We're going to bid for the regional plant-protection services' tender: a battery-powered spraying drone that their depots lend out to growers. One flight has to put 22 litres on a field, so give it a 22 L tank. The tank should be sprayed out within eight minutes, on one battery, landing with a quarter of the charge left. They already own the packs: 14 cells, 51.8 V, 20 Ah, 25 C, 236 x 172 x 116 mm, 7.5 kg. We may fit our own plug. Their chargers keep up if a full hover takes no more than 7.3 kW. Each rotor must have at least half as much thrust again as it needs to hover with a full tank. Ready to fly but with no liquid, the tender says 21 kg.

It travels in a small van, so folded, with its propellers on, it must go into 800 x 800 mm and stand no higher than 750. Open, the propellers should sweep no more than a 2 m square, because that's the size of the landing mats. One person folds it and changes the pack without tools and with nothing loose to lose. It works in dust, spray mist and heat up to 40 °C. The tank's outlet needs a G1/4 thread for the depots' rinsing gear. The depots do their own repairs with ordinary hand keys.

Think 600 a year. It's a mid-priced machine: the tender weighs price, but also repairs, so don't strip it bare. We're a plastics and light-metal shop with a small assembly crew. We can't lay up, cut or drill carbon fibre here, so anything of that sort has to come in finished.

The designer's answer:

**What the full tank asks for**

I estimate 23.8 kg ready to fly, so 45.8 kg with 22 kg of liquid, or 449 N. That is 112 N a rotor. The liquid's centre lies 54 mm behind the rotors' centre. With 990 mm between front and rear rotors, this adds 216 N x 54 / 990 / 2 = 6 N to each rear one. The rear pair therefore hovers at 118 N and must be able to give 177 N. I size everything for 215 N a rotor.

**Four rotors inside a 2 m square**

Six rotors might survive a dead motor. But with 220 mm between tips they can be only about 540 mm across inside the square, with 1.4 m² of disc. Hovering 449 N on that takes 5.3 kW in ideal air, or 72% of the 7.3 kW allowed. Four rotors of 770 mm have 1.86 m² and need 4.5 kW, which leaves 38% for losses. I take four.

Rotors of 890 mm would fill the square and save more power. Torque grows with diameter at equal lift, though: I estimate 8.3 N m at full thrust for 770 mm, so 890 would ask 9.6, and the motor peaks at 9.4. At 770 mm the opposite motors stand 1,400 mm apart and the sweep is 990 + 770 = 1,760 mm.

**Motor, blades and current**

The motor drives the hub directly. It is a bought 81 x 28 mm stator and magnet ring at 115 rpm/V, rated 5.5 N m. A loaded hover asks about 4.3 N m, and 4.6 at the rear. Full thrust comes at 4,700 rpm and draws about 106 A, so four motors and the small loads take 430 A. The pack gives 20 Ah x 25 = 500 A and the QS12 plug 450 A at peak. The leads limit that peak to 10 s.

Two sealed 6001 bearings sit 20 mm apart in a die-cast carrier. The lower one takes the thrust against a shoulder, and a wave washer preloads both.

Blades are moulded in PA6-GF30, since 4,800 a year repay the tools. Each pulls outward with about 3 kN at full speed. Its bronze bush spreads this to 3,000 / (10 x 15) = 20 MPa on a 10 mm steel sleeve, which is let into the milled hub and its top plate, so the bolt isn't sheared. The plastic eye round the bush sees 3,000 / (11 x 15) = 18 MPa before its notch is counted. Its fatigue and its creep in heat have to be worked out, and the blades spun above full speed, before release. The blades swing on these sleeves to fold.

**Folding round the tank**

Arms that fold down would swing the nozzles, which hang 244 mm below them, into the tank. So each arm turns 135° level, on an upright pin 26 mm beside its tube's axis, and lies along the next side of the body. A sprung rest on the neighbouring hinge catches it. With blades folded, the machine is about 705 x 680 mm and 645 high.

At full thrust the fold sees 215 N x 0.366 m = 79 N m, less the outer arm's own weight. A lever latch would be quicker, but it pulls at one side. I use two half shells with a coarse thread and a cone, drawn together all round by a moulded sleeve. Nine turns of 6 mm move it 54 mm, which clears the shells by 6 mm, and it stays on the arm.

At full thrust I estimate 150 MPa at the edge of the hinge knuckle's bore. A die casting yields at 160, so I turn and mill the knuckle's half from 6061-T6, at more cost, for 240 / 150 = 1.6.

**Arms and body**

The tubes are carbon, 40 x 37 mm, bought cut and drilled. At the outer root collar the moment is 215 x 0.551 = 118 N m, or 70 MPa in the tube. Each root clamp holds an arm alone, so I cut it from extruded 6061-T6 rather than cast it.

Two 3 mm phenolic laminate plates, 53 mm apart between their middles, turn the arm's moment into push and pull. Carbon sheet would be stiffer, but we can't cut it. A moulded ASA canopy and a PA6-GF30 lower shell close the body on foam strips.

**Tank, pack and landing gear**

The tank is rotationally moulded HDPE with a 3 mm wall; 600 a year wouldn't repay a blow mould of this shape. It carries the pack on its top, under the body, where the pack slides in from the nose between two rails. A 4 mm ramp keeps it from sliding back out, and a strap holds it down. There is 13 mm over the pack, so 9 mm remain while it crosses the ramp.

Tank, liquid, pack and pump weigh about 32 kg. Screws into a 3 mm plastic wall shouldn't carry that. Instead, eight M4 bolts run through moulded tunnels in four lugs, with stainless plates under them. The bolts hang from braces between the legs.

The legs are aluminium tube with a 2 mm wall, splayed 19°, in die-cast sockets under the lower plate. Tees and braces are PA6-GF30, bolted or clamped on, so a depot can change one leg with hand keys.

**Spraying**

One nozzle hangs under each rotor, in its downwash; a boom would be one more thing to fold. Four size 02 tips give 4 x 0.8 = 3.2 L/min at 3 bar, so the tank empties in 6.9 minutes. The bought diaphragm pump is rated 8 L/min. A strainer in the filler, a filter at the outlet and a flow meter complete the line. Each stalk stands in a rubber root, so it bends aside when struck.

**Leads through the fold**

Each speed controller lies on its arm under the rotor, its finned lid in the downwash. Two 10 AWG leads and a signal lead run inside the tubes in a loose coil. It holds 90 mm of spare length, and folding draws out 40. A rubber grip in the controller's case takes any pull. Each arm has its own plug on the distribution board, so it comes off whole once its signal lead and hose are pulled too.

**Putting it together**

Clamps, leg sockets and board go on the lower plate. The arms are built on the bench, where a jig sets each outer tube's roll in its hinge while the glue cures. They are pushed into their clamps, set by one screw each and plugged in. The upper plate closes over them, then come the electronics, both leg ladders and the fitted tank. Hoses, canopy and pack go on last. Four screws from below release a motor as a unit, after its leads are unplugged.

**Check against the brief**

- 22 L: to be measured on the first moulding. The tank is drawn for 22 L, with little to spare.
- Folded 800 x 800 x 750 mm: met, about 705 x 680 x 645.
- Sweep of 2 m: met, 1,760 mm.
- 21 kg ready to fly: missed. I estimate 23.8 kg. I see no cheap way to take 2.8 kg off, so would the tender accept that?
- Half as much thrust again: to be tested. The estimate is 215 / 118 = 1.82 on the rear pair, and a part-used pack gives less.
- 7.3 kW in a full hover: to be tested; it needs 62% from the pack to the air.
- Tank out in eight minutes with a quarter left: 6.9 minutes by the tips' rating. At 140 A full and about 50 A empty that uses some 11 of 20 Ah. To be tested in flight.
- Fold and change the pack without tools, nothing loose: met.
- Their pack and G1/4: met. The suction hose's elbow sits in that thread and is unscrewed before rinsing.
- Dust, mist and 40 °C: to be tested. The motors are open and draw air past their windings.
- Repairs with hand keys: met, except for the speed controller: missed. Its supply and signal leads have no plugs at the controller's end, so changing it takes soldering or a whole arm. They need plugs under the lid, which aren't in the model yet. A motor's plug lies under the controller's lid, and the controller's case is screwed round the outer tube. Tapping screws there would ask for a cross-head screwdriver too, so lid and case have M3 socket screws in brass inserts. Bonded hinges are replaced with their tubes.
- 600 a year: the processes suit it. Price: not costed.

Weak spots: a quadcopter can't fly on three rotors. The flight controller must keep it inside a field border, whose distance from people has to be worked out from the height and speed at which the depots fly. Pulling the pack's plug is the only isolation, and a hand reaches it between the propellers. The pilot's radio needs a stop key that cuts all four throttle signals, and plugging in must leave them cut. The key needs a guard, since in flight it drops the machine. The parts list asks for neither border nor key so far. The QS12's ratings must be checked against its data sheet. The hinge knuckle has its 1.6 only with the sleeve tight, and nothing yet keeps a loose sleeve from flying: missed. The sleeve needs a catch that closes only when it's tight. Where that catch grips has to be worked out, since wear on the cone shifts the angle at which the sleeve stops. The 1.6 is also against yield alone, and for the milled half. Fatigue, the cast half's stress and the moulded sleeve's creep still have to be worked out. That joint needs a load test before release.

The model below has neither the catch nor the plugs for the controller's supply and signal leads. Both must be in before release.

design.py (build123d, millimetres) builds the pieces and their assembly, and ends with product, the parts list, where each made piece names the folder of its shop programs. Its other words: bodies: what moves as one, the first standing still; joins: how the copies of a body hold; joints: a tree, each at 0 in the pose drawn; stops: copies that meet at the end of a range; followers: pushed along until they touch; cables: drawn only; order: each copy with the way it comes from, and how far; show: about six seconds of the product at work; limbs: a latch, tab or flap that bends as part of its piece; carries: the load of its use; yearly: how many are made in a year; spec: the ratings, loads, sizes and flows of such a product; drives: what moves each axis; tools: tool points with their payload; balances: it walks, flies, swims or balances. Part 1 of 4:

FILE: design.py
"""Crop-spraying quadcopter: 1400 mm between opposite motors, 22 L tank, folding arms."""

import math
from collections import namedtuple
from functools import cache

from build123d import *


# ---- Main sizes. The nose points to -y.
ARM_Z = 530
MOTOR_R = 700
ARM_ANGLES = (45, 135, 225, 315)
TUBE_D, TUBE_BORE = 40, 37
ROOT_START = 75
DRAFT = 1
WALL = 2.5
COVE = 1.25  # the radius inside a moulding, where two walls meet

# ---- Body, heights from the arms' axis
PLAN = [(60, -168), (142, -86), (125, -13), (142, 86), (60, 168)]
NOSE_Y = -PLAN[0][1]
ARM_FACE = math.hypot(114, 114)
SEAM_Z, NOSE_SEAM_Z, NOSE_SEAM_Y = 28, 5, (-136, -164)
SIDE_Z, CHIN_Z, CHIN_Y, CHIN_RAKE = -32, -42, 86, 8
CANOPY_WALL, CANOPY_DRAFT, CANOPY_BLEND = 2.3, 1.5, 3
PLAN_ROUND, ROOM_ROUND = 4, 3  # the body's upright corners, and those inside the canopy
# y, height at the crown, in the valley, x and height of the ridge, height on the flank and at the side
CROWN = [(-175, 38, 37, 110, 36, 31, 27), (-125, 58, 56, 101, 55, 45, 36), (-75, 72, 69, 92, 69, 55, 44), (-25, 79, 75, 85, 76, 59, 42),
         (25, 80, 75, 80, 77, 59, 40), (75, 74, 69, 75, 72, 55, 37), (125, 60, 56, 67, 59, 46, 34), (175, 38, 37, 58, 38, 34, 28)]
END_SCREWS = [(x, y) for y in (-150, 150) for x in (-49, 49)]
SIDE_SCREWS = [(s * x, y) for x, y in ((129, -74), (130, 78)) for s in (-1, 1)]
CAMERA_Z, CAMERA_SCREW_X, CAMERA_PORT = 24, 25, -7
GATE_RIB_X, GATE_RIB_Y, GATE_RIB_T = 12, -160.5, 1.5  # a rib behind the camera, whose free foot takes the canopy's gate, clear of the gasket
GRILLE_RIBS, GRILLE_PITCH, GRILLE_Z = 8, 7, (-35, -2)
CHEEK_STEP, CHEEK_PANEL = 0.7, [(40, -45), (46, -9), (84, -14), (84, -45)]  # a sunk panel on each side of the nose: its depth, and its corners from the arm's axis
SEAM_GAP, SEAM_SEAL, PLATE_SEAL = 1.4, 2, 1.5  # foam strips, squeezed by 30%
ARM_HOLE, GROMMET_RIBS = 46, 36
PLATE_T, PLATE_END, PLATE_INSET = 3, 159, 4.5
BAY, BAY_CORNER = 62, 36
DECK_SIZE, DECK_SCREWS = (70, 176, 2), [(x, y) for y in (-80, 80) for x in (-25, 25)]
BOARD_SIZE, BOARD_T, BOARD_LIFT = 96, 3.6, 5
BOARD_SCREWS = [(x, y) for y in (-42, 42) for x in (-42, 42)]
MAIN_LEAD, ARM_LEAD = 8.5, 5.5  # 6 and 10 AWG
# Each hole in the lower plate: its place, its size, and the place and size of each lead in its grommet
MAIN_ENTRY = ((100, -16), 24, [(0, s * 4.7, MAIN_LEAD) for s in (1, -1)])
TANK_ENTRY = ((-104, 22), 20, [(3.5, 5, 2.5), (0.5, 5, 2.5), (-3, 5, 2), (-3.5, -3, 4), (1.5, -4, 4), (4.5, 0, 3)])
RADAR_ENTRY, BREATHER = ((104, 26), 10, [(0, 0, 4)]), ((-104, -16), 10, [])
TUBE_ENTRY = [(2.9, 10, ARM_LEAD), (-2.9, 10, ARM_LEAD), (0, 5, 3)]
TERMINALS, TERMINAL, MOTOR_SOCKET_R, AUX_SOCKET_Y = [(40, s * 16.5) for s in (1, -1)], (13, 21, 12), 29, 37
TERMINAL_PINS, TERMINAL_PIN = [(u, v) for u in (0, -4.2, 4.2) for v in (0, -4.2, 4.2, -8.4, 8.4)], 2.5
XT120, XT30 = (22.5, 11.5, 8.5, 12, 6), (10.2, 5.2, 6, 5, 2.5)  # width, thickness, height of the grip, pitch and size of the pins
CLAMP_R, CLAMP_T, CLAMP_HALF, CLAMP_W = (85, 149), 12, 25, 62
CLAMP_TOP_X, CLAMP_FOOT_X, CLAMP_SLIT, CLAMP_BORE = 25.5, 16, (5, 7.4), TUBE_D + 0.05
CLAMP_X, CLAMP_LEAD = (CLAMP_R[0] - CLAMP_T / 2, CLAMP_R[1] + CLAMP_T / 2), 0.8
CLAMP_SECTION = [(24.5, -CLAMP_HALF), (CLAMP_W / 2, -4), (CLAMP_W / 2, CLAMP_HALF)]
WEB_Y, WEB_ROUND = (21, 23.5), 5  # the webs' inner and outer faces, and the fillets at their roots
CLAMP_PEG, PEG_LEAD = 7, 0.4  # pegs in both plates take the arm's push and pull; a screw through one of them sets the tube's roll and depth
UPPER_TOP, LOWER_FACE = CLAMP_HALF + PLATE_T, -CLAMP_HALF - PLATE_T

# ---- Fold, lengths along the arm from the pivot
PIVOT_R, PIVOT_Y, PIVOT_D = 334, -26, 8
FOLD = 135
SOCKET_X, SOCKET_D, TUBE_STOP = -66, 46, -10
FLANGE_X, FLANGE_HALF, FLANGE_SIDE = (-8, 5.5), 25, 26
KNUCKLE_R, KNUCKLE_HALF, FORK_HALF, EAR_R = 7.5, 15, 15.2, 8.5
OUTER_X, ARM_START, CHEEK_X = 6, 8.5, 12
LEAD_BORE, FLANGE_BORE = 29, 38
LIP_X, LIP_Y, LIP_R = 0.8, PIVOT_Y + 8.5, 1.5  # the rounded lip that the folded leads lie on
PITCH, CREST_R, ROOT_R, CREST_W = 6, 24.8, 22.8, 1
THREAD_X, CONE_X, CONE_R, THREAD_LEAD = (CHEEK_X + 2.5, 45), (56, 62), 21.3, 5
SLEEVE_X, SLEEVE_D, SLEEVE_END_D, SLEEVE_FLUTES = (CHEEK_X + 2, 77), 55, 47, 30  # 2 short of the knuckle, so that the cone always tightens first
THREAD_PLAY, RELIEF_X, RELIEF_W = 0.3, 46, 9
SLEEVE_TURNS = 9
RIVET_X, RIVET_SEAT = (-56, -25), 24
REST_SCREW_Z, REST_X, REST_T, REST_ARCH = 11, -1, 6, 8.5
CATCH_ROOT, CATCH_STOP, CATCH_LUG = (12, -28), 31.3, (42, -6, -29)  # the finger's root and shoulder, and the tip of the lug under the pod
TIE_R, TIE_T, TIE_W, HOSE_D = (235, 484), 1, 3.6, 8
HOSE_Z = -(TUBE_D + HOSE_D) / 2

# ---- Drive pod, from the point where the motor's axis meets the tube's
TUBE_END = 32
SPLIT = 0.5
MOUNT_X, MOUNT_D, MOUNT_TOP = (-60, 46), 46, 27
MOUNT_SCREWS = [(x, y) for x in (-22, 22) for y in (-25.5, 25.5)]
CARRIER_SCREWS, CARRIER_BOSS = [(x, y) for x in (-10, 10) for y in (-27, 27)], 36  # from below, beside the tube
MOUNT_PEG, PEG_END = 8, 17  # sets the motor upright and at its radius
MOUNT_EAR = 9
CARRIER_D, CARRIER_FLOOR, CARRIER_RIM = 95, 30, 42
BOSS_D, BOSS_TOP = 34, 68
BEARING, BEARING_Z = (12, 28, 8), (32, 60)  # sealed 6001 with C3 play
BEARING_SEAT, FLOAT_SEAT = 27.99, 28.01  # the lower one takes the thrust in an M7 seat; the upper one slides in an H7 seat
WAVE_FREE, WAVE_FITTED, WAVE_T = 2.6, 1.7, 0.4  # the spring under the upper one
STATOR_D, STATOR_Z, END_TURNS, SLOTS, POLES = 81, (43, 71), 2, 36, 40
MAGNET = (3, 5.4, 27.5)
BELL_D, BELL_BORE, BELL_Z = 91, 87, (43, 73.5)
CAP_Z = (71, 79)
CAP_RECESS_R, CAP_RECESS_Z = (9, 20, 41.5), (STATOR_Z[1] + 1, STATOR_Z[1] + END_TURNS + 1)  # two steps under the cap, which clear the stator's iron and its windings
FAN_SLOTS, FAN_W, FAN_R, FAN_TOP = 10, 15.875, 40, 76  # as wide as a 5/8 inch cutter
SHAFT_D, PILOT_D = 12.005, 16  # k5
PHASE_Y, PHASE_Z, PHASE_HOLE, PHASE_D = (-7.5, 0, 7.5), 37.4, 6.5, 4.5
HUB_SCREWS = [(15.5 * math.cos(a), 15.5 * math.sin(a)) for a in map(math.radians, (45, 135, 225, 315))]
HUB_W, HUB_D, HUB_FLOOR, HUB_PAD, HUB_POST = 24, 41, 84, 90, (15.5, 20.5)
HUB_PLATE_T = 4
BLADE_X, BLADE_EYE, WASHER_T = 35, (27, 15), 0.5
BLADE_PIN, BUSH_OUT, BLADE_BOLT_HOLE, PIN_SEATS = 10, 16, 6.2, (2, 1.5)  # the pivot's sleeve, and how deep it sits in hub and plate
BLADE_Z = HUB_PAD + WASHER_T + BLADE_EYE[1] / 2
DISC_D, DISC_T, DISC_FREE, DISC_FITTED = 20, 0.5, 1.15, 0.8  # DIN 2093 C 20: 220 N on the blade's washers, 150 to 255 N at the stack's limits
EYE_TOP = BLADE_Z + BLADE_EYE[1] / 2
PLATE_Z = EYE_TOP + 2 * WASHER_T + DISC_FITTED
HUB_TOP = PLATE_Z - 0.3  # the plate is clamped on the two sleeves, clear of the uprights
BLADE_FOLD = 95
# A rotor lifts 215 N at its full 4700 rpm. The blade's tip is moulded flatter than it flies, since the load twists it up.
# distance from the pivot, leading edge, trailing edge, twist, thickness, its share above the chord
BLADE_ROWS = [(8, 7.5, -7.5, 0, 5, 0.5), (26, 16, -18, 9, 5.6, 0.7), (44, 22, -31, 15, 5.2, 0.9), (62, 25, -37, 18, 4.8, 1), (80, 25, -37, 18, 4.6, 1), (134, 23, -33, 15.5, 4.2, 1),
              (224, 18.5, -26, 11, 3.4, 1), (350, 13, -15, 6.5, 2.4, 1)]
BLADE_STEP = 18
BLADE_RISE, RISE_X = 1, (8, 44)  # along the neck the blade rises above its eye, so that its pull works against the lift's moment
ESC_X, ESC_W, ESC_TOP = (-170, -64), 46, 44
ESC_MID, ESC_L = sum(ESC_X) / 2, ESC_X[1] - ESC_X[0]
ESC_EARS = [(x, y) for x in (ESC_X[0] + 6, ESC_X[1] - 6) for y in (-26, 26)]
ESC_LID_SCREWS = [(x, y) for x in (ESC_X[0] + 5, ESC_X[1] - 5) for y in (-18, 18)]
ESC_LEAD_X, ESC_LEAD_D, ESC_SPIGOT_Z = -140, 21, 15
GRIP_D, GRIP_Z, GRIP_LENGTH, LAMP_LEAD_Y = ESC_LEAD_D - 3.6, 24, 8, -5.5  # the strain relief in the case's floor
SINK_T, FINS, FIN_PITCH, HUMP_X, HUMP_TOP, FIN_TOP = 3, 8, 3.8, (-157, -126), 59, 54
BEAD_X = 39
LENS_X, LENS_D, LAMP_SEAT, LAMP_BOARD_D, LAMP_BOARD_T, LAMP_PAD = (34, 64), 43, 50, 34, 1.6, 5.5
NOZZLE_X, NOZZLE_PAD, NOZZLE_SCREW_X = -9, -36, 15
STALK_D, STALK_Z, STALK_PORT = 14.287, (-76, -176), -118  # 9/16 inch bar
STALK_FLAT, STALK_FLAT_W = 6.1, 9.525
STALK_GROOVE, GROOVE_R = (-80, -83), 6.3
ROOT_FLANGE, ROOT_END, BUSH_D = 5, -105, 4.5

# ---- Landing gear, lengths up the leg from the skid's axis
SKID_X, SKID_Z, SKID_HALF = 285, 15, 245
SPLAY, LEG_Y = 19, 67
LEG_D, SKID_D = 20.637, 19.05
LEG_WALL, SKID_WALL = 2, 1.2
LEG_TOP = (ARM_Z + LOWER_FACE - SKID_Z) / math.cos(math.radians(SPLAY))
SOCKET_DEPTH, SOCKET_STOP, SOCKET_BORE = 42, 13, 21
LEG_SPAN = (12, LEG_TOP - SOCKET_STOP - 0.6)
LOW_BRACE, TANK_BRACE, PLUG_AT = 139, 329, 442
BOLT_HALF = 13
TEE_BOLT, BRACE_SCREW, SPARE_HOLE, SOCKET_BOLT = 24, 7, 42, -28
PINCH_Y, PINCH_LIFT = 49, 4
FOOT_T, FOOT_SCREW = 3, (-30, 14)
SOCKET_FLANGE, SOCKET_EAR, EAR_SIZE = 5.5, (-17.5, -38), (8, 3)
SOCKET_SCREWS = [(x, s * y) for x, y in ((-16, 14), (6, 4.5)) for s in (-1, 1)]
PLUG_X = 24

# ---- Tank, heights from its deck
DECK_Z = 356
TANK_WALL, TANK_ROUND, POCKET_ROUND, POCKET_RIM = 3, 6, 4, 5
TANK_HALF, RIM_HALF, BELLY_HALF, WELL_HALF = 171, 135, 110, 103
RIM_Z, NECK_Z, RIDGE_Z, NOSE_Z, KNEE_Z, BELLY_Z, SUMP_Z = 28, 23, -54, -76, -130, -217, -220
TANK_NOSE, PAD_Y, TANK_TAIL, TOWER_Y, NECK_END = -182, -158, 216, 232, 303
FILLER_Y, FILLER_D, FILLER_TOP, FILLER_BORE, COLLAR_TOP = 240, 108, 62, 90, 31
STRAINER_T, STRAINER_SEAT = 1.5, FILLER_BORE + 3.6
OUTLET_Y, OUTLET_D, OUTLET_END, OUTLET_BORE = 190, 36, -241, 24
FILLER_PITCH, FILLER_TURNS, OUTLET_PITCH, SEAL_SEAT = 4, 3, 3, 1.5
THREAD_DEPTH = 0.54  # of the pitch
TRAY_SIZE, KEEPER_HALF, KEEPER_T, KEEPER_BAR, KEEPER_X, KEEPER_Y = (198, 262, 3), 20, 6, (8, 4), 120.5, 124
INSERT_LENGTH, INSERT_POCKET, INSERT_FLANGE = 9.5, (6.6, 10.5), (10, 1)  # blind pockets, 0.4 under the inserts' knurl; the flanges lie flush
# The tank stands by four lugs on hanger plates, which bolts draw up to the braces' feet through moulded tunnels.
LUG_H, TUNNEL_D, HANGER_SIZE, HANGER_ROUND, HANGER_BOLT = 24, 6.6, (12, 38, 2.66), 4, 4.5
# The moulding's sizes stray by 0.5%, or 0.8 each way. A bolt floats 1.3 each way in its tunnel, and a screw 1.25 in the tray.
TRAY_HOLE, RAIL_HOLE, RAMP_HOLE, RAMP_FLOOR = 6.5, 5.5, 5, 1.6
KEEPER_SLOT = (5.6, 4.5)  # under the screws' heads; the two take 1.6 each way in the inserts' distance
M4_WASHER = (4.3, 9, 0.8)
RAIL_X, RAIL_HALF, RAIL_T, RAIL_SCREW_Y, RAMP_T = (87, 99), 115, 6, 50, 4
BATTERY_SIZE = (172, 236, 116)  # 9 less than the room between ramp and chin
RADAR_EAR, RADAR_Z, REAR_RADAR_Z = 43, -57, -160
RADAR_LEAD = (-16, 46, 9)  # the mouth of its elbow plug, whose top lies 11 under the battery's way
PUMP_Y, PUMP_FEET = 98, [(x, y) for x in (-18, 30) for y in (-32, 32)]
PUMP_FOOT_T, PUMP_HOLE = 3, 5.5  # pump and flow meter have M5 clearance holes, in which M4 screws on washers float 0.75 each way
GROUND_RADAR_Y, METER_AT, METER_EAR = 14, (-80, 124), 17

X, Y, Z = Vector(1, 0, 0), Vector(0, 1, 0), Vector(0, 0, 1)
CUT, COMMON = Mode.SUBTRACT, Mode.INTERSECT
PITCHES = {3: 0.5, 4: 0.7, 5: 0.8, 6: 1, 10: 1.5}


# ---------------------------------------------------------------- sketches and features

def level(z, x=0, y=0):
    return Plane((x, y, z))


def across(x, y=0, z=0):
    """A plane square to x; its own axes are y and z."""
    return Plane((x, y, z), x_dir=Y, z_dir=X)


def facing(y, x=0, z=0):
    """A plane that faces -y; its own axes are x and z."""
    return Plane((x, y, z), x_dir=X, z_dir=-Y)


def mirrored(half):
    return [*half, *[(-x, y) for x, y in reversed(half)]]


def outline(points, plane=Plane.XY, radius=0, inset=0):
    with BuildSketch(plane) as sketch:
        Polygon(*points, align=None)
        if inset:
            offset(amount=-inset, kind=Kind.INTERSECTION)
        if radius:
            fillet(sketch.vertices(), radius)
    return sketch.sketch


def panel(w, h, plane=Plane.XY, radius=0):
    return outline([(-w / 2, -h / 2), (w / 2, -h / 2), (w / 2, h / 2), (-w / 2, h / 2)], plane, radius)


def discs(d, points=((0, 0),), plane=Plane.XY):
    with BuildSketch(plane) as sketch:
        with Locations(*points):
            Circle(d / 2)
    return sketch.sketch


def block(xs, ys, zs, mode=Mode.ADD):
    extrude(outline([(xs[0], ys[0]), (xs[1], ys[0]), (xs[1], ys[1]), (xs[0], ys[1])], level(zs[0])), zs[1] - zs[0], mode=mode)


def turned(profile, along=Z, at=(0, 0, 0), mode=Mode.ADD):
    """Revolves a profile of (radius, distance along the axis)."""
    along = along.normalized()
    side = (Z.cross(along) if abs(along.Z) < 0.9 else Y.cross(along)).normalized()
    section = Face(Wire.make_polygon([Vector(at) + side * r + along * h for r, h in profile]))
    return revolve(section, Axis(at, along), mode=mode)


def post(at, along, d, length, draft=0, mode=Mode.ADD):
    """A round boss or hole that narrows by its draft."""
    return turned([(0, 0), (d / 2, 0), (d / 2 - length * math.tan(math.radians(draft)), length), (0, length)], along, at, mode)


Drilled = namedtuple("Drilled", "at along d depth tap tap_depth ream", defaults=(0, 0, 0))


def tapped(at, along, size, depth, drill_depth=None):
    return Drilled(at, along, size - PITCHES[size], drill_depth or round(depth + 1.7 * PITCHES[size], 1), size, depth)


def drill(holes):
    cuts = []
    for hole in holes:
        r = (hole.ream or hole.d) / 2
        steps = [(hole.tap / 2, hole.tap_depth), (r, hole.tap_depth)][:1 + (hole.depth > hole.tap_depth)] if hole.tap else []
        floor = [(r, hole.depth)] if hole.depth > hole.tap_depth else []
        cuts.append(turned([(0, 0), (hole.tap / 2 or r, 0), *steps, *floor, (0, hole.depth)], hole.along, hole.at, Mode.PRIVATE))
    if cuts:
        add(cuts, mode=CUT)


def pointing(at, along):
    """The place of a screw, rivet or insert whose head looks along."""
    return Plane(at, z_dir=along).location


def on_arm(r, side, angle):
    return tuple((Rot(0, 0, angle) * Pos(r, side)).position)[:2]


# ---------------------------------------------------------------- body

@cache
def crown(drop=0):
    """All that lies under the canopy's top: a dome between two ridges that close toward the tail."""
    sections = []
    for y, top, valley, x, ridge, flank, side in CROWN:
        half = [(0.33 * x, (2 * top + valley) / 3 + 0.4), (0.66 * x, valley), (x, ridge), (x + 22, flank), (152, side)]
        points = [(u, y, z - drop) for u, z in [*[(-u, z) for u, z in reversed(half)], (0, top), *half]]
        rest = Wire.make_polygon([points[-1], (152, y, -5), (-152, y, -5), points[0]], close=False)
        sections.append(Face(Wire([Edge.make_spline(points, parameters=list(range(len(points)))), *rest.edges()])))
    with BuildPart() as part:
        loft(sections)
    return part.part


@cache
def canopy_body(inset=0, corner=PLAN_ROUND, blend=0):
    """The canopy's outside, or with an inset its inside; the blend runs round the crown."""
    spread = SEAM_Z * math.tan(math.radians(CANOPY_DRAFT))
    with BuildPart() as part:
        extrude(outline(mirrored(PLAN), level(0), corner, inset - spread), 90, taper=CANOPY_DRAFT)
        add(crown(1.1 * inset), mode=COMMON)
        if blend:
            fillet(max(part.faces().filter_by(GeomType.BSPLINE), key=lambda face: face.area).edges(), blend)
    return part.part


@cache
def under_seam(lift=0):
    line = [(-250, NOSE_SEAM_Z), (NOSE_SEAM_Y[1], NOSE_SEAM_Z), (NOSE_SEAM_Y[0], SEAM_Z), (250, SEAM_Z)]
    with BuildPart() as part:
        extrude(outline([(250, -100), (-250, -100), *[(y, z + lift) for y, z in line]], across(0)), 250, both=True)
    return part.part


NOSE = Pos(0, -NOSE_Y, SEAM_Z) * Rot(90 - CANOPY_DRAFT, 0, 0) * Pos(0, CAMERA_Z - SEAM_Z)
CANOPY_SEAT = UPPER_TOP + 3
CANOPY_HOLES = [Drilled(tuple((NOSE * Pos(x, y)).position), -Plane(NOSE).z_dir, d, 5) for x, y, d in ((-CAMERA_SCREW_X, 0, 3.4), (CAMERA_SCREW_X, 0, 3.4), (0, CAMERA_PORT, 7))]


@cache
def canopy_room():
    """The inside of the canopy, less the screw bosses."""
    with BuildPart() as part:
        add(canopy_body(CANOPY_WALL, ROOM_ROUND, COVE))
        for x, y in END_SCREWS + SIDE_SCREWS:
            post((x, y, UPPER_TOP), Z, 9, 45, -DRAFT, CUT)
    return part.part


@cache
def canopy_skin():
    """The outside of the canopy, with its screw wells."""
    with BuildPart() as part:
        add(canopy_body(blend=CANOPY_BLEND))
        for x, y in END_SCREWS + SIDE_SCREWS:
            turned([(0, -4), (1.7, -4), (1.7, 0), (3, 0), (3.6, 40), (0, 40)], at=(x, y, CANOPY_SEAT), mode=CUT)
    return part.part


def make_canopy(holes=CANOPY_HOLES):
    with BuildPart() as gate_rib:
        extrude(panel(GATE_RIB_T, 2 * (NOSE_Y + GATE_RIB_Y), level(NOSE_SEAM_Z, GATE_RIB_X, -NOSE_Y)), 45, taper=-0.5)
        add(canopy_body(CANOPY_WALL - 0.5), mode=COMMON)
    with BuildPart() as part:
        add(canopy_skin())
        add(canopy_room(), mode=CUT)
        add(under_seam(), mode=CUT)
        add(gate_rib.part)
        drill(holes)
    return part.part


@cache
def shell_body(inset=0):
    """The lower shell's outside, or with an inset its inside: raked at nose and tail."""
    with BuildPart() as part:
        extrude(outline(mirrored(PLAN), level(SEAM_Z), PLAN_ROUND - inset, inset).rotate(Axis((0, 0, SEAM_Z), Y), 180), SEAM_Z - CHIN_Z - inset, taper=DRAFT)
        for s in (-1, 1):
            rake = Plane((0, s * NOSE_Y, NOSE_SEAM_Z), z_dir=(0, s * (NOSE_SEAM_Z - CHIN_Z), -CHIN_RAKE))
            split(bisect_by=rake.offset(-inset), keep=Keep.BOTTOM)
    return part.part


SHELL_SEAT = LOWER_FACE - WALL


def make_lower_shell():
    with BuildPart() as room:
        add(shell_body(WALL))
        for s in (-1, 1):  # the walls that close nose and tail against the lower plate
            wall = [(CHIN_Y, CHIN_Z), (CHIN_Y + WALL + 0.3, CHIN_Z), (CHIN_Y + WALL, LOWER_FACE), (CHIN_Y + 0.1, LOWER_FACE), (CHIN_Y, SIDE_Z)]
            extrude(outline([(s * y, z) for y, z in wall], across(0)), 150, both=True, mode=CUT)
        for x, y in END_SCREWS:
            post((x, y, LOWER_FACE), -Z, 10.5, 13, -DRAFT, CUT)
        fillet([edge for floor in room.faces().group_by(Axis.Z)[0] if abs(floor.center().Y) > CHIN_Y for edge in floor.edges()], COVE)
    with BuildPart() as gills:
        for r in (29.5, 34.5, 39.5):
            turned([(r - 1.3, -2), (r + 1.3, -2), (r + 0.9, 1.5), (r - 0.9, 1.5)], X, (ARM_FACE, 0, 0))
        extrude(outline([(0, 0), (-34, -45), (34, -45)], across(ARM_FACE)), 5, both=True, mode=COMMON)
    with BuildPart() as brow:
        extrude(outline(mirrored([(33, -22), (52, -7), (53, 2)]), facing(7 - NOSE_Y)), 8, dir=-Y)
        split(bisect_by=Plane((0, 0.6 - NOSE_Y, 2), z_dir=(0, -24, -3)), keep=Keep.BOTTOM)
    with BuildPart() as part:
        add(shell_body())
        extrude(outline([(-CHIN_Y - 0.4, CHIN_Z), (CHIN_Y + 0.4, CHIN_Z), (CHIN_Y, SIDE_Z), (-CHIN_Y, SIDE_Z)], across(0)), 150, both=True, mode=CUT)
        for angle in ARM_ANGLES:
            add(gills.part.rotate(Axis.Z, angle))
            post((*on_arm(ARM_FACE + 1, 0, angle), 0), Vector(*on_arm(-1, 0, angle)), ARM_HOLE, 6, mode=CUT)
        for s, angle in zip((1, -1), ARM_ANGLES[2:]):
            floor = Plane(Rot(0, 0, angle) * Pos(ARM_FACE - CHEEK_STEP, 0, SEAM_Z) * Rot(0, DRAFT, 0) * across(0, z=-SEAM_Z).location)
            extrude(outline([(s * y, z) for y, z in CHEEK_PANEL], floor), 3, dir=floor.z_dir, mode=CUT)
        add(brow.part)
        for i in range(GRILLE_RIBS):  # the grille is blind, so that no spray gets in
            x = (i - (GRILLE_RIBS - 1) / 2) * GRILLE_PITCH
            loft([panel(4.8, 5, level(GRILLE_Z[1], x, 3.5 - NOSE_Y)), panel(4.1, 5, level(GRILLE_Z[0], x, 6 - NOSE_Y))], ruled=True)
        add(room.part, mode=CUT)
        add(under_seam(-SEAM_GAP), mode=COMMON)
        add([turned([(0, 4), (1.7, 4), (1.7, 0), (3.2, 0), (3.5, -13), (0, -13)], at=(x, y, SHELL_SEAT), mode=Mode.PRIVATE) for x, y in END_SCREWS], mode=CUT)
    return part.part


def make_arm_grommet():
    with BuildPart() as part:
        bore, lip = TUBE_D / 2 + 0.5, TUBE_D / 2 - 0.4
        turned([(bore, 2), (bore, -5.6), (23, -5.6), (24.4, -4.4), (24.4, -3.4), (23, -3.4), (23, 0), (27, 0), (27, 2.5), (25, 3), (25, 5), (23.5, 6.5), (lip, 6.5), (lip, 5)])
        with BuildSketch(level(2)):
            with PolarLocations(25.2, GROMMET_RIBS):
                Rectangle(2, 2)
        extrude(amount=3)
    return part.part


def clamp_points(side):
    return [on_arm(r, s * side, angle) for angle in ARM_ANGLES for r in CLAMP_R for s in (-1, 1)]


LEG_TOP_X = SKID_X - LEG_TOP * math.sin(math.radians(SPLAY))
SOCKET_POINTS = [(s * (LEG_TOP_X + x), s * (leg + y)) for s in (1, -1) for leg in (-LEG_Y, LEG_Y) for x, y in SOCKET_SCREWS]
PEG_POINTS = [on_arm(r, 0, angle) for angle in ARM_ANGLES for r in CLAMP_R]
LOWER_PLATE_HOLES = {4.5: clamp_points(CLAMP_FOOT_X) + SOCKET_POINTS, 3.4: END_SCREWS, 4.2: BOARD_SCREWS, CLAMP_PEG + 0.1: PEG_POINTS}
UPPER_PLATE_HOLES = {4.5: clamp_points(CLAMP_TOP_X), 3.4: END_SCREWS, 4.2: SIDE_SCREWS + DECK_SCREWS, CLAMP_PEG + 0.1: PEG_POINTS}


def plate_outline():
    corner = PLAN[0][0] + NOSE_Y - PLATE_END - PLATE_INSET
    return outline(mirrored([(corner, -PLATE_END - PLATE_INSET), *PLAN[1:4], (corner, PLATE_END + PLATE_INSET)]), radius=2.5, inset=PLATE_INSET)


def make_lower_plate():
    with BuildPart() as part:
        extrude(plate_outline(), PLATE_T)
        for d, points in LOWER_PLATE_HOLES.items():
            extrude(discs(d, points), PLATE_T, mode=CUT)
        for at, d, _ in (MAIN_ENTRY, TANK_ENTRY, RADAR_ENTRY, BREATHER):
            extrude(discs(d, [at]), PLATE_T, mode=CUT)
    return part.part


def make_plate_seal():
    """Round the lower plate's edge, against the shell."""
    with BuildPart() as part:
        extrude(offset(plate_outline(), PLATE_SEAL, mode=Mode.PRIVATE), PLATE_T)
        extrude(plate_outline(), PLATE_T, mode=CUT)
    return part.part


def make_canopy_gasket():
    with BuildPart() as part:
        extrude(outline(mirrored(PLAN), radius=3.9, inset=0.1), 2 * SEAM_Z)
        extrude(outline(mirrored(PLAN), radius=PLAN_ROUND - CANOPY_WALL, inset=CANOPY_WALL), 2 * SEAM_Z, mode=CUT)
        add(under_seam(SEAM_SEAL - SEAM_GAP), mode=COMMON)
        add(under_seam(-SEAM_GAP), mode=CUT)
    return part.part


def make_upper_plate():
    with BuildPart() as part:
        extrude(plate_outline(), PLATE_T)
        extrude(outline(mirrored([(BAY_CORNER, -BAY), (BAY, -BAY_CORNER), (BAY, BAY_CORNER), (BAY_CORNER, BAY)]), radius=8), PLATE_T, mode=CUT)
        for d, points in UPPER_PLATE_HOLES.items():
            extrude(discs(d, points), PLATE_T, mode=CUT)
    return part.part


def make_deck():
    with BuildPart() as part:
        extrude(panel(*DECK_SIZE[:2], radius=8), DECK_SIZE[2])
        extrude(discs(3.4, DECK_SCREWS), DECK_SIZE[2], mode=CUT)
    return part.part


CONTROLLER_SIZE, PAD_T, PAD_R = (54, 72, 15), 2, 4


def make_damping_pad():
    with BuildPart() as part:
        extrude(panel(*CONTROLLER_SIZE[:2], radius=PAD_R), PAD_T)
    return part.part


CLAMP_HOLES = [hole for r in CLAMP_R for hole in (
    *[tapped((r, s * CLAMP_FOOT_X, -CLAMP_HALF), Z, 4, 8.2) for s in (-1, 1)], tapped((r, -CLAMP_TOP_X, CLAMP_HALF), -Z, 4, 10.5),
    Drilled((r, CLAMP_TOP_X, CLAMP_HALF), -Z, 4.5, CLAMP_HALF - CLAMP_SLIT[1] + 0.5), tapped((r, CLAMP_TOP_X, CLAMP_SLIT[0]), -Z, 4, 8.5))] + [tapped((CLAMP_R[0], 0, LOWER_FACE), Z, 4, 10)]


def clamp_pockets():
    """Between the collars: the window from web to web, and the notch outside each web."""
    length, middle = CLAMP_R[1] - CLAMP_R[0] - CLAMP_T, sum(CLAMP_R) / 2
    return [panel(length, 2 * WEB_Y[0], level(0, middle), WEB_ROUND), *[panel(length, 3 * WEB_ROUND, level(0, middle, s * (WEB_Y[1] + 1.5 * WEB_ROUND)), WEB_ROUND) for s in (-1, 1)]]


def make_root_clamp():
    """Two slit collars on two webs, cut from an extrusion. The webs carry the arm's moment into the plates as push and pull.
    Pinched with 2 kN a screw and bent by 114 N m, it stands at 158 MPa, two thirds of its yield, even if the tube slides."""
    (inner, outer), bore = CLAMP_X, CLAMP_BORE / 2
    with BuildPart() as part:
        extrude(outline(mirrored(CLAMP_SECTION), across(inner)), outer - inner, dir=X)
        for pocket in clamp_pockets():
            extrude(pocket, CLAMP_HALF, both=True, mode=CUT)
        block((inner + CLAMP_T, outer - CLAMP_T), (0, CLAMP_W), (CLAMP_SLIT[1], CLAMP_HALF), CUT)
        for r in CLAMP_R:
            for way in (Z, -Z):
                turned([(0, 0), (CLAMP_PEG / 2, 0), (CLAMP_PEG / 2, PLATE_T - PEG_LEAD), (CLAMP_PEG / 2 - PEG_LEAD, PLATE_T), (0, PLATE_T)], way, X * r + way * CLAMP_HALF)
        turned([(0, inner), (bore, inner), (bore, outer - CLAMP_LEAD), (bore + CLAMP_LEAD, outer), (0, outer)], X, mode=CUT)
        block(CLAMP_X, (0, CLAMP_W), CLAMP_SLIT, CUT)
        drill(CLAMP_HOLES)
    return part.part


STANDOFF_D, STANDOFF_THREAD = 7.938, 8.5  # 5/16 inch bar
STANDOFF_PROFILE = [(STANDOFF_D / 2 - 0.4, -CLAMP_HALF), (STANDOFF_D / 2, 0.4 - CLAMP_HALF), (STANDOFF_D / 2, CLAMP_HALF - 0.4), (STANDOFF_D / 2 - 0.4, CLAMP_HALF)]
STANDOFF_HOLES = [tapped((0, 0, s * CLAMP_HALF), -s * Z, 3, STANDOFF_THREAD, 10) for s in (1, -1)]


def make_standoff():
    with BuildPart() as part:
        turned([(0, -CLAMP_HALF), *STANDOFF_PROFILE, (0, CLAMP_HALF)])
        drill(STANDOFF_HOLES)
    return part.part


MOTOR_SOCKETS = [Rot(0, 0, angle) * Pos(MOTOR_SOCKET_R, 0) * Rot(0, 0, 90) for angle in ARM_ANGLES]
AUX_SOCKETS = [Pos(0, s * AUX_SOCKET_Y) * Rot(0, 0, 90) for s in (-1, 1)]


def make_distribution_board():
    with BuildPart() as part:
        extrude(panel(BOARD_SIZE, BOARD_SIZE, radius=4), BOARD_T)
        extrude(discs(3.2, BOARD_SCREWS), BOARD_T, mode=CUT)
        extrude(discs(TERMINAL_PIN + 0.1, [(x + u, y + v) for x, y in TERMINALS for u, v in TERMINAL_PINS]), BOARD_T, mode=CUT)
        for sockets, (*_, pitch, pin) in ((MOTOR_SOCKETS, XT120), (AUX_SOCKETS, XT30)):
            extrude(discs(pin + 0.2, [(socket * Pos(s * pitch / 2, 0)).position for socket in sockets for s in (-1, 1)]), BOARD_T, mode=CUT)
    return part.part


# ---------------------------------------------------------------- fold

RIVET_WAYS = (Z, -Z, Y, -Y)
RIVET_HOLES = [Drilled(tuple(X * x + way * RIVET_SEAT), -way, 3.1, 8) for x in RIVET_X for way in RIVET_WAYS]
REST_HOLES = [tapped((REST_X, FLANGE_SIDE, s * REST_SCREW_Z), -Y, 3, 7.5) for s in (-1, 1)]
EAR_HOLES = [Drilled((0, PIVOT_Y, FLANGE_HALF), -Z, PIVOT_D - 0.2, 2 * FLANGE_HALF + 2, ream=PIVOT_D)]
KNUCKLE_HOLES = [Drilled((0, PIVOT_Y, KNUCKLE_HALF), -Z, PIVOT_D - 0.2, 2 * KNUCKLE_HALF + 2, ream=PIVOT_D)]  # a close fit, so that the pin shares the arm's bending with the shells
BOND_R = TUBE_D / 2 + 0.05


def helical(section, turns):
    """One turn of a thread about x for each of the turns; section: (x, radius)."""
    path = Edge.make_helix(PITCH, PITCH, CREST_R, normal=X, center=(0, 0, 0))
    start = path.position_at(0).normalized()
    turn = Solid.sweep(Face(Wire.make_polygon([X * x + start * r for x, r in section])), path, is_frenet=True)
    return [turn.translate(X * PITCH * i) for i in turns]


FLANK = math.tan(math.radians(30))


@cache
def threaded_shell(side, seat):
    """Half of the lock's male thread with its cone, on that side of the tube; seat: its inner radius at the root and at the tip."""
    root = (PITCH - CREST_W) / 2 - (CREST_R - ROOT_R) * FLANK
    mouth = root + (CREST_R + 0.3 - ROOT_R) * FLANK
    with BuildPart() as band:
        turned([(ROOT_R - 1, THREAD_X[0]), (ROOT_R - 0.5, THREAD_X[0]), (CREST_R, THREAD_X[0] + 1.5), (CREST_R, THREAD_X[1] - 1.5), (ROOT_R - 0.5, THREAD_X[1]), (ROOT_R - 1, THREAD_X[1])], X)
        for groove in helical([(-root, ROOT_R + 0.05), (root, ROOT_R + 0.05), (mouth, CREST_R + 0.3), (-mouth, CREST_R + 0.3)], range(1, 9)):
            add(groove, mode=CUT)
        for s in (-1, 1):  # the teeth rise from the split on a ramp, which draws an arm that is not quite home
            extrude(outline([(-1, s * (ROOT_R - 0.1)), (0.15, s * (ROOT_R - 0.1)), (THREAD_LEAD, s * CREST_R), (THREAD_LEAD, s * 30), (-1, s * 30)], Plane((0, 0, 0), x_dir=Y * side, z_dir=X * side)), 60, both=True, mode=CUT)
    with BuildPart() as part:
        start = FLANGE_X[1] - 1 if side > 0 else OUTER_X
        turned([(seat[0], start), (ROOT_R, start), (ROOT_R, CONE_X[0]), (CONE_R, CONE_X[1]), (seat[1], CONE_X[1])], X)
        add(band.part)
        split(bisect_by=Plane((0, 0.15 * side, 0), z_dir=Y * side))
    return part.part

def hinge_plan(plane=Plane.XY):
    """Flange and pivot ears, seen from above."""
    with BuildSketch(plane) as sketch:
        Polygon((FLANGE_X[1], FLANGE_SIDE), (FLANGE_X[0], FLANGE_SIDE), (FLANGE_X[0], -6), (-19, -15), (-19, PIVOT_Y - 5), (-2, PIVOT_Y - EAR_R + 0.5), (FLANGE_X[1], PIVOT_Y), align=None)
        with Locations((0, PIVOT_Y)):
            Circle(EAR_R)
    return sketch.sketch


# depth and outline
EAR_POCKETS = [(3.5, [(-5.5, 4), (-5.5, -7), (3, -7), (3, 4)]), (5.5, [(-5.5, -9), (-5.5, -12), (-2.5, -19), (3, -19), (3, -9)]), (4.5, [(-5.5, 6), (3, 6), (3, 13.5), (-5.5, 13.5)]),
               (10.5, [(-5.5, 15.5), (3, 15.5), (3, 23.5), (-5.5, 23.5)]), (6, [(-7.5, -9), (-14, -14.5), (-6.5, -20), (-5, -17.5), (-7.5, -12.5)]), (9.5, [(-16, -15.5), (-16.5, -21), (-7.8, -24), (-7.5, -21.8)]),
               (6, [(-16.5, -23), (-16.5, -28.5), (-7, -30.5), (-7.8, -26)])]


def pivot_core():
    turned([(0, -FLANGE_HALF), (3.7, -FLANGE_HALF), (3.25, 0), (3.7, FLANGE_HALF), (0, FLANGE_HALF)], at=(0, PIVOT_Y, 0), mode=CUT)


def make_hinge_inner(stock=0, holes=RIVET_HOLES + REST_HOLES + EAR_HOLES):
    """With stock: the casting, whose two seats for the tubes narrow by that much."""
    with BuildPart() as part:
        extrude(hinge_plan(), FLANGE_HALF, both=True, taper=0.6)
        turned([(0, SOCKET_X), (SOCKET_D / 2 + 0.3, SOCKET_X), (SOCKET_D / 2 + 0.8, SOCKET_X + 1), (SOCKET_D / 2, SOCKET_X + 2.5), (SOCKET_D / 2, 0), (0, 0)], X)
        for x in RIVET_X:
            for way in RIVET_WAYS:
                turned([(0, 20), (4.6, 20), (4, RIVET_SEAT), (0, RIVET_SEAT)], way, (x, 0, 0))
        for way in (Z, -Z):
            turned([(0, 20), (7.5, 20), (7, 23.6), (0, 23.6)], way, (sum(RIVET_X) / 2, 0, 0))
        add(threaded_shell(1, (BOND_R - stock, BOND_R - stock / 3)))
        # the fork for the knuckle
        with BuildSketch():
            Polygon((-8, LIP_Y), (LIP_X, LIP_Y), (LIP_X, LIP_Y + 2 * LIP_R + 1), (6, LIP_Y + 2 * LIP_R + 3), (9, LIP_Y + 2 * LIP_R + 3), (9, PIVOT_Y - 12), (-22, PIVOT_Y - 12), (-22, PIVOT_Y), (-10.5, PIVOT_Y), (-8, PIVOT_Y + 3.2), align=None)
            with Locations((LIP_X, LIP_Y + LIP_R)):
                Circle(LIP_R, mode=CUT)
        extrude(amount=FORK_HALF, both=True, dir=Z, mode=CUT)
        for s in (-1, 1):
            top = Plane((0, 0, s * FLANGE_HALF))
            add([extrude(outline(pocket, top), depth, dir=-s * Z, taper=2, mode=Mode.PRIVATE) for depth, pocket in EAR_POCKETS], mode=CUT)
        turned([(0, SOCKET_X), (BOND_R + 0.6, SOCKET_X), (BOND_R - stock / 3, SOCKET_X + 0.6 + stock / 3), (BOND_R - stock, TUBE_STOP), (LEAD_BORE / 2, TUBE_STOP), (LEAD_BORE / 2, OUTER_X), (0, OUTER_X)], X, mode=CUT)
        with BuildSketch(across(OUTER_X)):
            Circle(FLANGE_BORE / 2)
            with Locations((LIP_Y + 2 * LIP_R - 0.2, 0)):
                Rectangle(FLANGE_BORE, FLANGE_BORE, align=(Align.MAX, Align.CENTER), mode=CUT)
        extrude(amount=OUTER_X - TUBE_STOP - 3, dir=-X, taper=1.5, mode=CUT)
        pivot_core()
        drill(holes)
    return part.part


SPIGOT_END = ARM_START + 5
CHEEK = [(-2, 22.2), (-13, 22.2), (-19, 17.5), (-19.4, KNUCKLE_HALF - 0.2), (-24, KNUCKLE_HALF - 0.2), (-24, 0.2 - KNUCKLE_HALF), (-19.4, 0.2 - KNUCKLE_HALF), (-19, -17.5), (-13, -22.2), (-2, -22.2)]


def make_hinge_outer(holes=KNUCKLE_HOLES):
    """A cheek spreads the knuckle's load round the whole half shell.
    Turned and milled from bar: the edge of its bore sees 150 MPa, and a die casting yields at 160."""
    with BuildSketch() as knuckle:
        with Locations((0, PIVOT_Y)):
            Circle(KNUCKLE_R)
            Polygon((0, 0), (0, 0.1 - KNUCKLE_R), (9, 1.2 - KNUCKLE_R), (CHEEK_X + 0.1, -3.5), (CHEEK_X + 0.1, 5), (ARM_START - 0.3, 5.6), (ARM_START - 0.3, 12), (OUTER_X, 12), (OUTER_X - 3, 9.2), (0, KNUCKLE_R - 0.1), align=None)
    with BuildPart() as cheek:
        extrude(outline(CHEEK, across(OUTER_X)), CHEEK_X - OUTER_X)
        post((OUTER_X, 0, 0), X, 2 * BOND_R + 1, CHEEK_X, mode=CUT)
        extrude(outline([(CHEEK_X, 0), (CHEEK_X - 0.5, 30), (20, 30), (20, -30), (CHEEK_X - 0.5, -30)], facing(0)), 40, both=True, mode=CUT)
    with BuildPart() as part:
        add(threaded_shell(-1, (BOND_R, BOND_R)))
        bond = TUBE_BORE / 2 - 0.05
        turned([(16, OUTER_X), (TUBE_D / 2 - 0.2, OUTER_X), (TUBE_D / 2 - 0.2, ARM_START), (bond, ARM_START), (bond - 0.1, SPIGOT_END - 1), (bond - 0.7, SPIGOT_END), (16.2, SPIGOT_END)], X)
        with BuildPart(mode=Mode.PRIVATE) as web:
            turned([(19, OUTER_X), (21, OUTER_X), (21, ARM_START), (19, ARM_START)], X)
            split(bisect_by=Plane((0, -0.15, 0), z_dir=-Y))
        add([web.part, cheek.part])
        extrude(outline([(0, -30), (OUTER_X + 0.5, -30), (OUTER_X + 0.05, 0), (OUTER_X + 0.5, 30), (0, 30)], facing(0)), 30, both=True, mode=CUT)
        extrude(knuckle.sketch, KNUCKLE_HALF, both=True)
        post((0, 0, 0), X, 32, ARM_START, mode=CUT)
        drill(holes)
    return part.part


SLEEVE_NECK = TUBE_D / 2 + 0.3
SLEEVE_MINOR, SLEEVE_MAJOR = ROOT_R + THREAD_PLAY, CREST_R + THREAD_PLAY
SLEEVE_TIP = 1.5
SLEEVE_BORE = [(SLEEVE_MINOR + 0.8, SLEEVE_X[0]), (SLEEVE_MINOR, SLEEVE_X[0] + 0.8), (SLEEVE_MINOR, CONE_X[0] - 1.2), (SLEEVE_NECK, CONE_X[1] + 4), (SLEEVE_NECK, SLEEVE_X[1])]


@cache
def sleeve_outside():
    with BuildPart() as part:
        r = SLEEVE_D / 2
        turned([(0, SLEEVE_X[0]), (r + 0.3, SLEEVE_X[0]), (r + 0.25, SLEEVE_X[0] + 3), (r, SLEEVE_X[0] + 3.5), (r - 0.5, 55), (SLEEVE_END_D / 2, SLEEVE_X[1] - 3), (SLEEVE_END_D / 2 - 0.6, SLEEVE_X[1]), (0, SLEEVE_X[1])], X)
        with BuildPart(mode=Mode.PRIVATE) as rib:
            loft([panel(3, 2, across(SLEEVE_X[0] + 2, z=r - 0.8)), panel(2.2, 2, across(54, z=r - 1.25))])
        add([rib.part.rotate(Axis.X, 360 * i / SLEEVE_FLUTES) for i in range(SLEEVE_FLUTES)])
    return part.part


def make_sleeve_blank():
    """The moulding, with stock in its drafted bore."""
    with BuildPart() as part:
        add(sleeve_outside())
        turned([(0, SLEEVE_X[0]), (SLEEVE_MINOR - 0.1, SLEEVE_X[0]), (SLEEVE_MINOR - 0.6, CONE_X[0] - 1.2), (SLEEVE_NECK - 0.3, CONE_X[1] + 3.5), (SLEEVE_NECK - 0.45, SLEEVE_X[1]), (0, SLEEVE_X[1])], X, mode=CUT)
    return part.part


def make_lock_sleeve():
    mouth = SLEEVE_TIP / 2 + (SLEEVE_MAJOR - ROOT_R) * FLANK
    with BuildPart() as part:
        add(sleeve_outside())
        turned([(0, SLEEVE_X[0]), *SLEEVE_BORE, (0, SLEEVE_X[1])], X, mode=CUT)
        post((RELIEF_X, 0, 0), X, 2 * SLEEVE_MAJOR + 0.1, RELIEF_W, mode=CUT)
        for ridge in helical([(PITCH / 2 + x, r) for x, r in ((-mouth, ROOT_R), (mouth, ROOT_R), (SLEEVE_TIP / 2, SLEEVE_MAJOR), (-SLEEVE_TIP / 2, SLEEVE_MAJOR))], range(0, 8)):
            add(ridge, mode=CUT)
    return part.part


PIN_R = PIVOT_D / 2 - 0.02
PIN_PROFILE = [(5.6, -FLANGE_HALF - 2.5), (6, -FLANGE_HALF - 2.1), (6, -FLANGE_HALF), (PIN_R, -FLANGE_HALF), (PIN_R, FLANGE_HALF - 0.5), (PIN_R - 0.5, FLANGE_HALF)]
PIN_HOLE = tapped((0, 0, FLANGE_HALF), -Z, 4, 8.5, 10.5)


def make_pivot_pin():
    with BuildPart() as part:
        turned([(0, PIN_PROFILE[0][1]), *PIN_PROFILE, (0, FLANGE_HALF)])
        drill([PIN_HOLE])
    return part.part


FINGER = [(5, -29.3), (26, -30.3), (30, -32), (43, -33.5), (43, -30.2), (37.5, -26.9), (35.4, -29.3), (CATCH_STOP, -29.3), (CATCH_STOP, -25.5), (29, -25.5), (26, -27.5), (REST_T + 3, -26.5)]
REST_SHAPE = [(0, 21), (0, 6), (0.4, 4), (0.4, -4), (0, -6), (0, -24), *FINGER, (REST_T, -22), (REST_T, -7.5), (REST_ARCH, -6.5), (REST_ARCH, 6.5), (REST_T, 7.5), (REST_T, 15.5), (3, 21)]
REST_SCREW_HOLES = [Drilled((0, REST_T, s * REST_SCREW_Z), -Y, 3.2, REST_T + 1) for s in (-1, 1)]


def make_arm_rest(holes=REST_SCREW_HOLES):
    """The lug under the neighbour's folded pod bends the finger 1.8 down and drops into its notch: 15 N to latch, 25 N to pull free."""
    with BuildPart() as part:
        extrude(outline(REST_SHAPE, across(0), 0.8), 6, both=True, taper=0.6)
        extrude(panel(4, 8, across(0, REST_ARCH / 2), 1), 6, both=True, taper=-0.6, mode=CUT)
        drill(holes)
    return part.part


def make_root_tube():
    with BuildPart() as part:
        turned([(TUBE_BORE / 2, ROOT_START - PIVOT_R), (TUBE_D / 2, ROOT_START - PIVOT_R), (TUBE_D / 2, TUBE_STOP), (TUBE_BORE / 2, TUBE_STOP)], X)
        drill([*RIVET_HOLES, Drilled((CLAMP_R[0] - PIVOT_R, 0, -TUBE_D / 2), Z, 4.1, 3)])
    return part.part


def make_tube_bush():
    """Shuts the tube round its leads, so that no water runs from the fold into the body."""
    r = TUBE_BORE / 2
    with BuildPart() as part:
        turned([(0, -1.5), (r + 1, -1.5), (r + 1, 0), (r + 0.6, 0), (r + 0.6, 4.5), (r - 0.5, 6), (r - 2, 6), (r - 2, 2), (0, 2)], X)
        for y, z, lead in TUBE_ENTRY:
            post((-1.5, y, z), X, lead, 4, mode=CUT)
    return part.part


def tie_loop(grow):
    """Round the tube and the hose under it."""
    sin = (TUBE_D - HOSE_D) / 2 / -HOSE_Z
    circles = ((HOSE_D / 2 + grow, HOSE_Z), (TUBE_D / 2 + grow, 0))
    with BuildSketch(across(0)) as sketch:
        for r, z in circles:
            with Locations((0, z)):
                Circle(r)
        Polygon(*mirrored([(r * math.sqrt(1 - sin**2), z - r * sin) for r, z in circles]), align=None)
    return sketch.sketch


def make_hose_tie():
    with BuildPart() as part:
        extrude(tie_loop(TIE_T), TIE_W / 2, both=True)
        extrude(tie_loop(0), TIE_W / 2, both=True, mode=CUT)
    return part.part


def make_arm_tube():
    start = PIVOT_R + ARM_START - MOTOR_R
    with BuildPart() as part:
        turned([(TUBE_BORE / 2, start), (TUBE_D / 2, start), (TUBE_D / 2, TUBE_END), (TUBE_BORE / 2, TUBE_END)], X)
        post((ESC_LEAD_X, 0, 0), Z, ESC_LEAD_D, TUBE_D, mode=CUT)
        post((0, 0, 0), Z, MOUNT_PEG + 0.05, TUBE_D, mode=CUT)
    return part.part


# ---------------------------------------------------------------- drive pod

def half_shell(xs, d, side):
    """Half a barrel round the tube, its ends drafted."""
    lean = 0.5
    turned([(0, xs[0]), (d / 2, xs[0]), (d / 2, xs[1]), (0, xs[1])], X)
    extrude(outline([(xs[0], side * SPLIT), (xs[1], side * SPLIT), (xs[1] - lean, side * d / 2), (xs[0] + lean, side * d / 2)], facing(0)), d, both=True, mode=COMMON)


def tube_seat(xs):
    post((xs[0] - 1, 0, 0), X, TUBE_D, xs[1] - xs[0] + 2, mode=CUT)


def lens_bead(play=0):
    """The ridge by which the mount holds the lamp's lens, as radius and x."""
    r = TUBE_D / 2
    return [(r, BEAD_X - 2 - play), (r + 0.8 + play, BEAD_X - 1), (r + 0.8 + play, BEAD_X + 1), (r, BEAD_X + 2 + play)]


def lens_groove():
    turned([(0, BEAD_X - 3), *lens_bead(0.1), (0, BEAD_X + 3)], X, mode=CUT)


SADDLE_HOLES = [*[tapped((x, y, SPLIT), Z, 4, 9) for x, y in MOUNT_SCREWS], *[Drilled((x, y, SPLIT), Z, 4.3, MOUNT_TOP + 1) for x, y in CARRIER_SCREWS]]


def make_mount_saddle(holes=SADDLE_HOLES):
    with BuildPart() as barrel:
        half_shell(MOUNT_X, MOUNT_D, 1)
    with BuildPart() as part:
        extrude(panel(48, MOUNT_D + 0.6, level(SPLIT), 2), MOUNT_TOP - SPLIT, taper=DRAFT)
        extrude(panel(41, 39.5, level(11), 2), MOUNT_TOP, taper=-DRAFT, mode=CUT)
        add(barrel.part)
        for x, y in MOUNT_SCREWS:
            post((x, y, SPLIT), Z, 9.5, MOUNT_TOP - SPLIT, DRAFT)
        for x, y in CARRIER_SCREWS:
            post((x, y, SPLIT), Z, 9, MOUNT_TOP - SPLIT, DRAFT)
            extrude(panel(6, 4, level(SPLIT, x, math.copysign(23.5, y))), MOUNT_TOP - SPLIT, taper=DRAFT)
        tube_seat(MOUNT_X)
        lens_groove()
        turned([(0, PEG_END), (MOUNT_PEG / 2 - 0.7, PEG_END), (MOUNT_PEG / 2 - 0.07, PEG_END + 0.8), (MOUNT_PEG / 2, TUBE_D / 2 + 1), (0, TUBE_D / 2 + 1)])
        drill(holes)
    return part.part


MOUNT_CAP_HOLES = [tapped((NOZZLE_X + s * NOZZLE_SCREW_X, 0, NOZZLE_PAD), Z, 3, 6.5, 8) for s in (-1, 1)]


def make_mount_cap(holes=MOUNT_CAP_HOLES):
    with BuildPart() as part:
        half_shell(MOUNT_X, MOUNT_D, -1)
        extrude(panel(42, 37, level(NOZZLE_PAD, NOZZLE_X), 5), 26, taper=-DRAFT)
        for x, y in MOUNT_SCREWS:
            post((x, y, -SPLIT), -Z, 9.5, MOUNT_EAR - SPLIT, DRAFT)
            extrude(panel(8, 7, level(-MOUNT_EAR, x, math.copysign(21.5, y))), MOUNT_EAR - SPLIT, taper=-DRAFT)
            post((x, y, -SPLIT), -Z, 4.6, MOUNT_EAR, 0.5, CUT)
        turned([(0, 0), (1.3, 0), (2.2, 0.9), (2.75, 8), (0, 8)], at=CATCH_LUG)
        extrude(panel(36, 31, level(NOZZLE_PAD + 5, NOZZLE_X), 2), 24, taper=-DRAFT, mode=CUT)
        tube_seat(MOUNT_X)
        lens_groove()
        drill(holes)
    return part.part


CARRIER_HOLES = [*[Drilled((-CARRIER_D / 2, y, PHASE_Z), X, PHASE_HOLE, 5) for y in PHASE_Y], *[tapped((x, y, MOUNT_TOP), Z, 4, CARRIER_BOSS - MOUNT_TOP + 1.6) for x, y in CARRIER_SCREWS]]
CARRIER_VENTS = [on_arm(32, 0, a + s * 22) for a in (0, 180) for s in (-1, 1)]
BEARING_SHOULDER = 24.5


def make_stator_carrier(stock=0, holes=CARRIER_HOLES):
    """With stock: the casting, which has that much more on the turned faces, and draft there."""
    r, seat, upper, lean = CARRIER_D / 2, BEARING_SEAT / 2 - stock, FLOAT_SEAT / 2 - stock, 0.4 * stock
    low, high = BEARING_Z[0] + BEARING[2] - stock, BEARING_Z[1] - WAVE_FITTED + stock
    with BuildPart() as part:
        turned([(seat + lean, MOUNT_TOP - stock), (r - 3.3 - stock / 2, MOUNT_TOP - stock), (r - 0.3, 33), (r, CARRIER_RIM), (r - 2.2, CARRIER_RIM), (r - 2.6, 34), (r - 5, CARRIER_FLOOR),
                (20, CARRIER_FLOOR), (19, CARRIER_FLOOR + 1), (18.7, STATOR_Z[0] + stock), (BOSS_D / 2 + stock + lean, STATOR_Z[0] + stock), (BOSS_D / 2 + stock, BOSS_TOP + stock),
                (upper + lean, BOSS_TOP + stock), (upper, high), (BEARING_SHOULDER / 2 - stock + lean, high), (BEARING_SHOULDER / 2 - stock, low), (seat, low)])
        for x, y in CARRIER_SCREWS:
            post((x, y, CARRIER_FLOOR), Z, 8.6, CARRIER_BOSS - CARRIER_FLOOR, 2)
        for x, y in CARRIER_VENTS:
            post((x, y, MOUNT_TOP - 1), Z, 15, 4.5, -DRAFT, CUT)
        if not stock:
            for z, way, mouth in ((MOUNT_TOP, Z, seat), (BOSS_TOP, -Z, upper)):
                turned([(0, 0), (mouth + 0.4, 0), (mouth, 0.4), (0, 0.4)], way, (0, 0, z), CUT)
        drill(holes)
    return part.part


BALL_R, RACE_R, RACE_DEPTH = 2.4, 10, 0.9


def make_bearing_outer():
    _, d, w = BEARING
    with BuildPart() as part:
        add(make_ring(2 * (RACE_R + BALL_R - RACE_DEPTH), d, w))
        with Locations((0, 0, w / 2)):
            Torus(RACE_R, BALL_R + 0.02, mode=CUT)
    return part.part


def make_bearing_inner():
    """Its balls are drawn as one ring"""
    bore, _, w = BEARING
    with BuildPart() as part:
        add(make_ring(bore, 2 * (RACE_R - BALL_R + RACE_DEPTH), w))
        with Locations((0, 0, w / 2)):
            Torus(RACE_R, BALL_R)
    return part.part


def make_bearing_spring():
    """A washer of three waves. It lifts the upper outer ring, which loads both bearings the way the thrust does."""
    sections = [panel(2.4, WAVE_T, Plane(Rot(0, 0, a) * facing(0, 12.6, WAVE_T / 2 + (WAVE_FREE - WAVE_T) * math.sin(math.radians(1.5 * a)) ** 2).location)) for a in range(0, 361, 15)]
    with BuildPart() as part:
        loft(sections[:13], ruled=True)
        loft(sections[12:], ruled=True)
    return part.part


def make_stator():
    with BuildSketch(level(STATOR_Z[0])) as lamination:
        Circle(30)
        with PolarLocations(34.5, SLOTS):
            Rectangle(STATOR_D - 69.1, 3)
        Circle(BOSS_D / 2 + 0.02, mode=CUT)
        with PolarLocations(23.5, 6):
            Circle(3.5, mode=CUT)
    with BuildPart() as part:
        extrude(lamination.sketch, STATOR_Z[1] - STATOR_Z[0])
        with Locations((0, 0, sum(STATOR_Z) / 2)), PolarLocations(35, SLOTS):
            Box(7.5, 5, STATOR_Z[1] - STATOR_Z[0] + 2 * END_TURNS)
    return part.part


def make_magnet_ring():
    with BuildPart() as part:
        turned([(BELL_BORE / 2 + 0.02, BELL_Z[0]), (BELL_D / 2, BELL_Z[0]), (BELL_D / 2, BELL_Z[1]), (BELL_BORE / 2 + 0.02, BELL_Z[1])])
        with Locations((0, 0, sum(STATOR_Z) / 2)), PolarLocations(STATOR_D / 2 + 2.1, POLES):
            Box(*MAGNET)
    return part.part


CAP_PROFILE = [(BELL_BORE / 2 - 0.4, CAP_Z[0]), (BELL_BORE / 2, CAP_Z[0] + 0.4), (BELL_BORE / 2, BELL_Z[1]), (BELL_D / 2, BELL_Z[1]), (BELL_D / 2, FAN_TOP + 0.6), (BELL_D / 2 - 1, FAN_TOP + 1.6), (23, CAP_Z[1])]
CAP_BORE = 11.98
CAP_HOLES = [tapped((x, y, CAP_Z[1]), -Z, 4, 9.5) for x, y in HUB_SCREWS]


def make_rotor_cap():
    """The slots in its rim are a fan: they draw air through the carrier's floor and past the windings."""
    (seat, step, lip), (over_iron, over_windings) = CAP_RECESS_R, CAP_RECESS_Z
    recess = [(seat, CAP_Z[0]), (seat, over_iron), (step, over_iron), (step, over_windings), (lip, over_windings), (lip, CAP_Z[0])]
    with BuildPart() as part:
        turned([(CAP_BORE / 2, CAP_Z[0]), *recess, *CAP_PROFILE, (CAP_BORE / 2, CAP_Z[1])])
        with BuildSketch(level(CAP_Z[0])):
            with PolarLocations(FAN_R + 10, FAN_SLOTS):
                SlotCenterToCenter(20, FAN_W)
        extrude(amount=FAN_TOP - CAP_Z[0], mode=CUT)
        drill(CAP_HOLES)
    return part.part


SHAFT_END = BEARING_Z[0] + 0.6  # it ends inside the lower bearing, so that the washer always clamps the inner rings
